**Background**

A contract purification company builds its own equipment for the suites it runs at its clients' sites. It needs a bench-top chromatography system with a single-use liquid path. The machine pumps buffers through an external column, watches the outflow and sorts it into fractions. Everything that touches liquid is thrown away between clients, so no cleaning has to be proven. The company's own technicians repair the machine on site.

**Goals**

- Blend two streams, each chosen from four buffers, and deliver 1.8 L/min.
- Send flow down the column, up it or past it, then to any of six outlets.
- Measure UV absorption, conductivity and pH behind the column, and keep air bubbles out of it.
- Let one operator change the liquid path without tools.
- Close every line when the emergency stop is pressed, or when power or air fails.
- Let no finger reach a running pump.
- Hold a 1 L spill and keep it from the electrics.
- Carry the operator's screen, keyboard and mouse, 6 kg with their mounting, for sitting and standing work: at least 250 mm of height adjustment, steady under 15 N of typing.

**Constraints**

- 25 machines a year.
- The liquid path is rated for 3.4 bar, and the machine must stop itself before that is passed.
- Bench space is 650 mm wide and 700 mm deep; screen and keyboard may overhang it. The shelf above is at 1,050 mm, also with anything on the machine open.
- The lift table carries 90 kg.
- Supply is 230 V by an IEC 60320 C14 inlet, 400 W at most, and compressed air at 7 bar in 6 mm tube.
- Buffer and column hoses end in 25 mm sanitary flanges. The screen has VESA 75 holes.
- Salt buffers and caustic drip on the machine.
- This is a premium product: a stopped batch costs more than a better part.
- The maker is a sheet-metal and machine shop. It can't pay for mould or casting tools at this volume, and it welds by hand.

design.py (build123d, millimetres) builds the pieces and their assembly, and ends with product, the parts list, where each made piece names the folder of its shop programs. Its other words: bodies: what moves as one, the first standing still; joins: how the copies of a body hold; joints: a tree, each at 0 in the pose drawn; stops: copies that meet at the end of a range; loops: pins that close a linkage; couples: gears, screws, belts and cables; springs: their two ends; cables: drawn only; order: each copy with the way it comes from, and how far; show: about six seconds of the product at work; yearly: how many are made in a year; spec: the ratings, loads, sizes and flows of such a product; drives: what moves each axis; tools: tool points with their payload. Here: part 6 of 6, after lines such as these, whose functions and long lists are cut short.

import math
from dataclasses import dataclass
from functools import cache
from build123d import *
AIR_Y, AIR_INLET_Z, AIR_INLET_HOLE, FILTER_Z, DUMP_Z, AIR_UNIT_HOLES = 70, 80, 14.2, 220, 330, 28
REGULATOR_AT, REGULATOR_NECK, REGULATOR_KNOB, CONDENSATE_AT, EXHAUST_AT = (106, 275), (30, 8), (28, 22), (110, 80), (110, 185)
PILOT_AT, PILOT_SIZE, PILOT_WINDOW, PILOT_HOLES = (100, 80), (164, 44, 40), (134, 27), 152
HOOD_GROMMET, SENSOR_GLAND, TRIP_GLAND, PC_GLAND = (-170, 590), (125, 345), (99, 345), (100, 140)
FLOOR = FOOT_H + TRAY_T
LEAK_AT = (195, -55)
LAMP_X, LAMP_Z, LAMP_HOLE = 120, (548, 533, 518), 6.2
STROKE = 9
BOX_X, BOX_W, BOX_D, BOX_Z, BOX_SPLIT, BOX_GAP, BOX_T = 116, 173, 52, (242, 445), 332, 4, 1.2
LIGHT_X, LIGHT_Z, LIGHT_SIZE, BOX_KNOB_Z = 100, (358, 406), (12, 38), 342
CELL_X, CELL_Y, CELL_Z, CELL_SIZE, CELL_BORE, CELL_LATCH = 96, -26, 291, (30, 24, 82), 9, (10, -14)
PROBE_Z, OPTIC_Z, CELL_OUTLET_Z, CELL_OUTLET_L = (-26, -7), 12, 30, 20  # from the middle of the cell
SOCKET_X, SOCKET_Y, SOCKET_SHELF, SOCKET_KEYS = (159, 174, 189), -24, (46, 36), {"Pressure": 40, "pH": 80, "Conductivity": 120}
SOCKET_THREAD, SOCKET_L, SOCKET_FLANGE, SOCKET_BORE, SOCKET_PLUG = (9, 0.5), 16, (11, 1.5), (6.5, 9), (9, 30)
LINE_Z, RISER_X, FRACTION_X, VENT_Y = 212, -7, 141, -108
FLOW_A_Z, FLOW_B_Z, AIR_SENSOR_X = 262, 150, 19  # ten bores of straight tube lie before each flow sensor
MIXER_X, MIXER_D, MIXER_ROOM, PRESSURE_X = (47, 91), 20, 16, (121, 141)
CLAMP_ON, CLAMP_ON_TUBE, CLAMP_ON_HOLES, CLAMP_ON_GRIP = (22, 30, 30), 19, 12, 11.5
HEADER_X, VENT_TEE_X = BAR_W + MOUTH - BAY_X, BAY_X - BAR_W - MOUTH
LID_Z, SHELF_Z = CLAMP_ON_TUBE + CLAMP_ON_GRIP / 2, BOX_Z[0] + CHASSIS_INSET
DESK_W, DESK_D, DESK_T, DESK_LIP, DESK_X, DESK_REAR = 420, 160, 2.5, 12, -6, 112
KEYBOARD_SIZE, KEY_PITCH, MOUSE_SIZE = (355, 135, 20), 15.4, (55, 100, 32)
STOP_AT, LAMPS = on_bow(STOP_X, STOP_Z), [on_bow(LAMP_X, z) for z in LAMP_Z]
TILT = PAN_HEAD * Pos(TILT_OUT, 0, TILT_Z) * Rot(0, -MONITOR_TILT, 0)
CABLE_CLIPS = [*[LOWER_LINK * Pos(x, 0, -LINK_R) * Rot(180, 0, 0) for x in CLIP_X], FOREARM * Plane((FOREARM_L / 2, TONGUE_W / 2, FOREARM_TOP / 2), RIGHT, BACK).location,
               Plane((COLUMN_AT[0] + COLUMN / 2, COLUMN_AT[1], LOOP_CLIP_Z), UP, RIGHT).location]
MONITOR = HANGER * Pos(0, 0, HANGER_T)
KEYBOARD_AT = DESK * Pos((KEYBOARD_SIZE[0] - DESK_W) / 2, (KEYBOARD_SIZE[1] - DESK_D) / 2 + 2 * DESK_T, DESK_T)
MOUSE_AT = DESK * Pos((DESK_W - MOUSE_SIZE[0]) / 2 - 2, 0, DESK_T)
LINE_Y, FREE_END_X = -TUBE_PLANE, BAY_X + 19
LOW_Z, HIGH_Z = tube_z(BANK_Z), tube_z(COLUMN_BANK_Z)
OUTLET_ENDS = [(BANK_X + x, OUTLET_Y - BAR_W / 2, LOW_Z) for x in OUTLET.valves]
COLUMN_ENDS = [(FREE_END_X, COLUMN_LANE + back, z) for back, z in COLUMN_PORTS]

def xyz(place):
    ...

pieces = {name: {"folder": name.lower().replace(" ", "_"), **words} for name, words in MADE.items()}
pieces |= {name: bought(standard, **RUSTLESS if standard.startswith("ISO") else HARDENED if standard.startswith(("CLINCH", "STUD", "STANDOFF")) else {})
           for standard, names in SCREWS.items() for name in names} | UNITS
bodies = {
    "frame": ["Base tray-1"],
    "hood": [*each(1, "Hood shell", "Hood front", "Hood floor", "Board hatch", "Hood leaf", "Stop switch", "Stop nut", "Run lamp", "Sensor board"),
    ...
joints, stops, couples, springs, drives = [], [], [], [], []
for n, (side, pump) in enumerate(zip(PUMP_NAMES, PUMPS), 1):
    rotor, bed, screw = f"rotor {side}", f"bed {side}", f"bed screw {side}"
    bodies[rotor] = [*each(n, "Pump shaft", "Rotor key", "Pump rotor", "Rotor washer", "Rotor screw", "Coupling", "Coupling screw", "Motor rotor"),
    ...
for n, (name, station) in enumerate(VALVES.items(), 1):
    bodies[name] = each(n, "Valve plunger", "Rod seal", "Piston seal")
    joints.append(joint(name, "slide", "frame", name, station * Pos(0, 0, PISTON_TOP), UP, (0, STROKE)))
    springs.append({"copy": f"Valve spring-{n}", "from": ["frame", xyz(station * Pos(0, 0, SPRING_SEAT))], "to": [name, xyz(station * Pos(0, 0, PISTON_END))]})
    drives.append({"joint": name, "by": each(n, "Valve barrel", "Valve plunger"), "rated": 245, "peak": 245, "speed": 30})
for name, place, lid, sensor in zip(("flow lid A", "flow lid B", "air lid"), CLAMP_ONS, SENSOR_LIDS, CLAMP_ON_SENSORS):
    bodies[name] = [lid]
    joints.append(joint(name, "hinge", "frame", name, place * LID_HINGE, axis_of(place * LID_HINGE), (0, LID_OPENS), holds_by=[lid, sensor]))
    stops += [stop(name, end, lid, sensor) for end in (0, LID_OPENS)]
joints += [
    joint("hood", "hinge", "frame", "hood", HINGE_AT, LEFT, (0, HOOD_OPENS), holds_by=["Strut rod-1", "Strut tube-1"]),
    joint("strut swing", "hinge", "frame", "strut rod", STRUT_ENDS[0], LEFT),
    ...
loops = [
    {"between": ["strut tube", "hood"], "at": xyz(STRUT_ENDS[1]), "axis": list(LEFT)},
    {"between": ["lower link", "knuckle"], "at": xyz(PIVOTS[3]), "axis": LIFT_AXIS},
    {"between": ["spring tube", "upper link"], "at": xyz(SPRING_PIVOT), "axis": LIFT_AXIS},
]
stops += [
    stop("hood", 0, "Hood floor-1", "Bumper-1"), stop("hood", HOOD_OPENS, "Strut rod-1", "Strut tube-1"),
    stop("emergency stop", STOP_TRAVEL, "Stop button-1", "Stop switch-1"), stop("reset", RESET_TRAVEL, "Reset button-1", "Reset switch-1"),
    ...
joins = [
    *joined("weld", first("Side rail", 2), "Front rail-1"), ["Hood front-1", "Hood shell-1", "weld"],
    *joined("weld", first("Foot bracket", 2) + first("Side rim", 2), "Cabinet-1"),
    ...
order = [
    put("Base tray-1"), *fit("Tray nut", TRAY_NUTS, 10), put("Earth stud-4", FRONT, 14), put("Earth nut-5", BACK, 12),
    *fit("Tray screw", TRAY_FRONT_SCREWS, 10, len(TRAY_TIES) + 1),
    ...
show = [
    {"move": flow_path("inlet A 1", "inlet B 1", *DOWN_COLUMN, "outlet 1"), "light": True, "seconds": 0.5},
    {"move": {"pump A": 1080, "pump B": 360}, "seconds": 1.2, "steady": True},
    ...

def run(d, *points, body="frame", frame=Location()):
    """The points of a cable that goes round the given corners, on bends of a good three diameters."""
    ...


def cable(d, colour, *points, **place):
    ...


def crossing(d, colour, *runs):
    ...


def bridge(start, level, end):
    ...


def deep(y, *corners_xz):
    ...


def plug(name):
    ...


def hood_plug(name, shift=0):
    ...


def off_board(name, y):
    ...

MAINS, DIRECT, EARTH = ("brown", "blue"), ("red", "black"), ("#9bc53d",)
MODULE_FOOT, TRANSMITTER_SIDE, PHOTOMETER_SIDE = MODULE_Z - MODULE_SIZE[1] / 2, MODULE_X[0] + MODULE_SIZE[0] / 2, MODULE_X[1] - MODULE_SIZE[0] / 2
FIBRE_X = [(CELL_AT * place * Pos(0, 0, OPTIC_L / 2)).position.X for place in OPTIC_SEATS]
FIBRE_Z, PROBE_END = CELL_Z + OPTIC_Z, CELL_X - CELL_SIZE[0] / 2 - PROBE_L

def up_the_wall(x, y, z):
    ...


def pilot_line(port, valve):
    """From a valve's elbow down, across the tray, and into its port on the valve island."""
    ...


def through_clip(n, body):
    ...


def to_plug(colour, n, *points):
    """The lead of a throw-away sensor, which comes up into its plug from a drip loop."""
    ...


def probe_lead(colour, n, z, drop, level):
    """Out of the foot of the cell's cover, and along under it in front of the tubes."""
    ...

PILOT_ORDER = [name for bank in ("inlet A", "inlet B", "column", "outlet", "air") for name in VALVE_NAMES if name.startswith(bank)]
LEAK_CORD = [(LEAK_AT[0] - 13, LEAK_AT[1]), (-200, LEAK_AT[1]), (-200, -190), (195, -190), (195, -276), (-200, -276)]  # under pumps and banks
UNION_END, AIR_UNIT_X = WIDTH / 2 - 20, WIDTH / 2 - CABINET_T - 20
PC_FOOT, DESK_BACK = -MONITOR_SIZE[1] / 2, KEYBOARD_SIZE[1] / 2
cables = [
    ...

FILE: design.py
    *[cable(1.5, colour, hood_plug(name, shift), (*hood_plug(name, shift)[:2], z), *[tuple((lamp * Pos(shift, 0, depth)).position) for depth in (-50, -18)], body="hood")
      for name, lamp, z in zip(("run", "alarm", "leak"), LAMPS, LAMP_Z) for colour, shift in zip(DIRECT, (-1.25, 1.25))],

    cable(3, "red", (HEADER_X + 11, -44, FLOW_A_Z - CLAMP_ON[0] / 2), (HEADER_X + 11, -44, 234), (HEADER_X + 11, -7, 234), *up_the_wall(41, -7, 234)),
    cable(3, "black", (AIR_SENSOR_X + CLAMP_ON[0] / 2, -44, 222), (45, -44, 222), *up_the_wall(45, -7, 222)),
    cable(3, "blue", (RISER_X + CLAMP_ON[1] / 2, -44, FLOW_B_Z), (49, -44, FLOW_B_Z), *up_the_wall(49, -7, FLOW_B_Z)),
    cable(3, "black", (*LEAK_AT, FLOOR + 18), (*LEAK_AT, 112), *deep(-11, (LEAK_AT[0], 112), (146, 112), (146, 232)), *up_the_wall(57, -11, 232)),
    cable(3, "yellow", *[(x, y, FLOOR + 1.5) for x, y in LEAK_CORD]),
    to_plug("red", 0, *deep(LINE_Y, (sum(PRESSURE_X) / 2, LINE_Z - MIXER_D / 2), (sum(PRESSURE_X) / 2, 190))),
    probe_lead("blue", 1, PROBE_Z[1], 36.5, 233), probe_lead("black", 2, PROBE_Z[0], 40.5, 237),
    *[cable(3, "grey", *deep(SOCKET_Y, *bridge((x, SHELF_Z + SOCKET_L), 335 + 4 * n, (62 + 10 * n, MODULE_FOOT)))) for n, x in enumerate(SOCKET_X)],
    cable(3, "orange", (FIBRE_X[0], CELL_Y + 5, FIBRE_Z), *deep(-9, (FIBRE_X[0], FIBRE_Z), (FIBRE_X[0], 326)), *up_the_wall(142, -9, 326)),
    cable(3, "orange", (FIBRE_X[1], CELL_Y + 5, FIBRE_Z), (FIBRE_X[1], -9, FIBRE_Z), *up_the_wall(175, -9, FIBRE_Z)),
    cable(4, "grey", *deep(-12, (PHOTOMETER_SIDE, 420), (TRANSMITTER_SIDE, 420))),
    *[cable(1.5, colour, (LIGHT_X, 10 - BOX_D, z + rise), *deep(-32, (LIGHT_X, z + rise), (PHOTOMETER_SIDE, z + rise))) for z in LIGHT_Z for colour, rise in zip(DIRECT, (10, 14))],

    cable(6, "blue", (UNION_END, AIR_Y, AIR_INLET_Z), (210, AIR_Y, AIR_INLET_Z), *deep(29, (210, AIR_INLET_Z), (210, FILTER_Z), (250, FILTER_Z)), (250, AIR_Y - 20, FILTER_Z)),
    cable(6, "blue", (AIR_UNIT_X, AIR_Y + 20, FILTER_Z), *deep(110, (AIR_UNIT_X, FILTER_Z), (AIR_UNIT_X, REGULATOR_AT[1] - 18))),
    cable(6, "blue", *deep(110, (AIR_UNIT_X, REGULATOR_AT[1] + 18), (AIR_UNIT_X, DUMP_Z)), (AIR_UNIT_X, AIR_Y + 20, DUMP_Z)),
    cable(6, "blue", (AIR_UNIT_X, AIR_Y - 20, DUMP_Z), *deep(25, (AIR_UNIT_X, DUMP_Z), (202, DUMP_Z), (202, PILOT_AT[1]), (PILOT_AT[0] + PILOT_SIZE[0] / 2, PILOT_AT[1]))),
    cable(6, "white", *deep(AIR_Y, (AIR_UNIT_X, FILTER_Z - 80), (AIR_UNIT_X, 120)), *deep(CONDENSATE_AT[0], (215, 120), (215, CONDENSATE_AT[1]), (UNION_END, CONDENSATE_AT[1]))),
    cable(6, "white", *deep(62, (240, DUMP_Z - 15), (240, 290)), *deep(30, (168, 290), (168, PILOT_AT[1] + PILOT_SIZE[1] / 2))),
    cable(6, "white", *deep(30, (152, PILOT_AT[1] + PILOT_SIZE[1] / 2), (152, EXHAUST_AT[1])), *deep(EXHAUST_AT[0], (152, EXHAUST_AT[1]), (UNION_END, EXHAUST_AT[1]))),
    *[pilot_line(port, valve) for port, valve in enumerate(PILOT_ORDER)],

    # From the clip on the arm's column the PC's lead hangs in a free loop of 390 mm; swivel and lift at their ends take 320 of it.
    crossing(6, "black",
             run(6, *off_board("PC", PC_GLAND[0]), *deep(PC_GLAND[0], (plug("PC")[0], PC_GLAND[1]), (305, PC_GLAND[1])), (275, 0, 45), (251, -60, 45),
                 (251, -370, 45), *[tuple((CABLE_CLIPS[3] * Pos(x, 0, 5)).position) for x in (-25, 10)]),
             [["frame", [246, -402, 152], [1, 0.1, 0]], ["frame", [270, -396, 110], [0.1, 0.1, -1]], ["shoulder", [297, -392, 58], [1, 0, 0]],
              ["shoulder", [322, -400, 140], [0, -0.1, 1]]],
             run(6, (10, 42, 5), (-30, 42, 5), (-30, 0, 5), (10, 0, 5), body="lower link", frame=CABLE_CLIPS[0]), through_clip(1, "lower link"),
             [["knuckle", [375, -270, 135], [0.5, 0.85, 0]], ["knuckle", [395, -250, 225], [0, 0, 1]]], through_clip(2, "forearm"),
             [["forearm", [510, -254, 288], [1, 0.1, -0.2]], ["pan head", [555, -270, 250], [0, -0.5, -0.85]], ["pan head", [490, -305, 235], [-1, -0.2, 0.2]]],
             run(6, (-70, PC_FOOT + 20, -22), (-70, PC_FOOT - 30, -22), (-70, PC_FOOT - 30, 20), (-70, PC_FOOT, 20), body="monitor", frame=MONITOR)),
    crossing(3, "black", run(3, (100, DESK_BACK, 13), (100, DESK_BACK + 60, 13), body="monitor", frame=KEYBOARD_AT),
             run(3, (65, PC_FOOT - 15, 20), (65, PC_FOOT, 20), body="monitor", frame=MONITOR)),
    crossing(2.5, "black", run(2.5, (0, MOUSE_SIZE[1] / 2, 11.5), (0, DESK_D / 2 + 10, 11.5), body="monitor", frame=MOUSE_AT),
             [["monitor", [612, -400, 65], [0, 0.1, -1]], ["monitor", [545, -395, 5], [-1, 0, 0]], ["monitor", [475, -385, 35], [0.2, 0, 1]],
              ["monitor", [545, -380, 75], [0.8, 0, 0.6]], ["monitor", [575, -385, 160], [0.2, -0.1, 1]]],
             run(2.5, (85, PC_FOOT - 15, 20), (85, PC_FOOT, 20), body="monitor", frame=MONITOR)),
]

product = {
    "name": "Chromatography system",
    "yearly": 25,
    "pieces": pieces, "bodies": bodies, "joins": joins, "joints": joints, "stops": stops, "loops": loops, "couples": couples,
    "springs": springs, "drives": drives, "cables": cables, "order": order, "show": show,
    "tools": [{"on": "Pan head-1", "at": xyz(TILT), "payload_kg": 6}],
    "spec": {
        "grams": 80000,
        "volts": 230, "watts": 400,
        "flows": [{"of": "water", "bar": 3.4, "in": [FREE_END_X - 2, *COLUMN_ENDS[0][1:]], "out": [OUTLET_ENDS[0][0], OUTLET_ENDS[0][1] + 2, LOW_Z],
                   "open": {"outlet 1": 0}, "shut": {"outlet 1": STROKE}, "bore": 6}],
        "mates": [["Keyboard hanger-1", "VESA 75"]],
    },
}
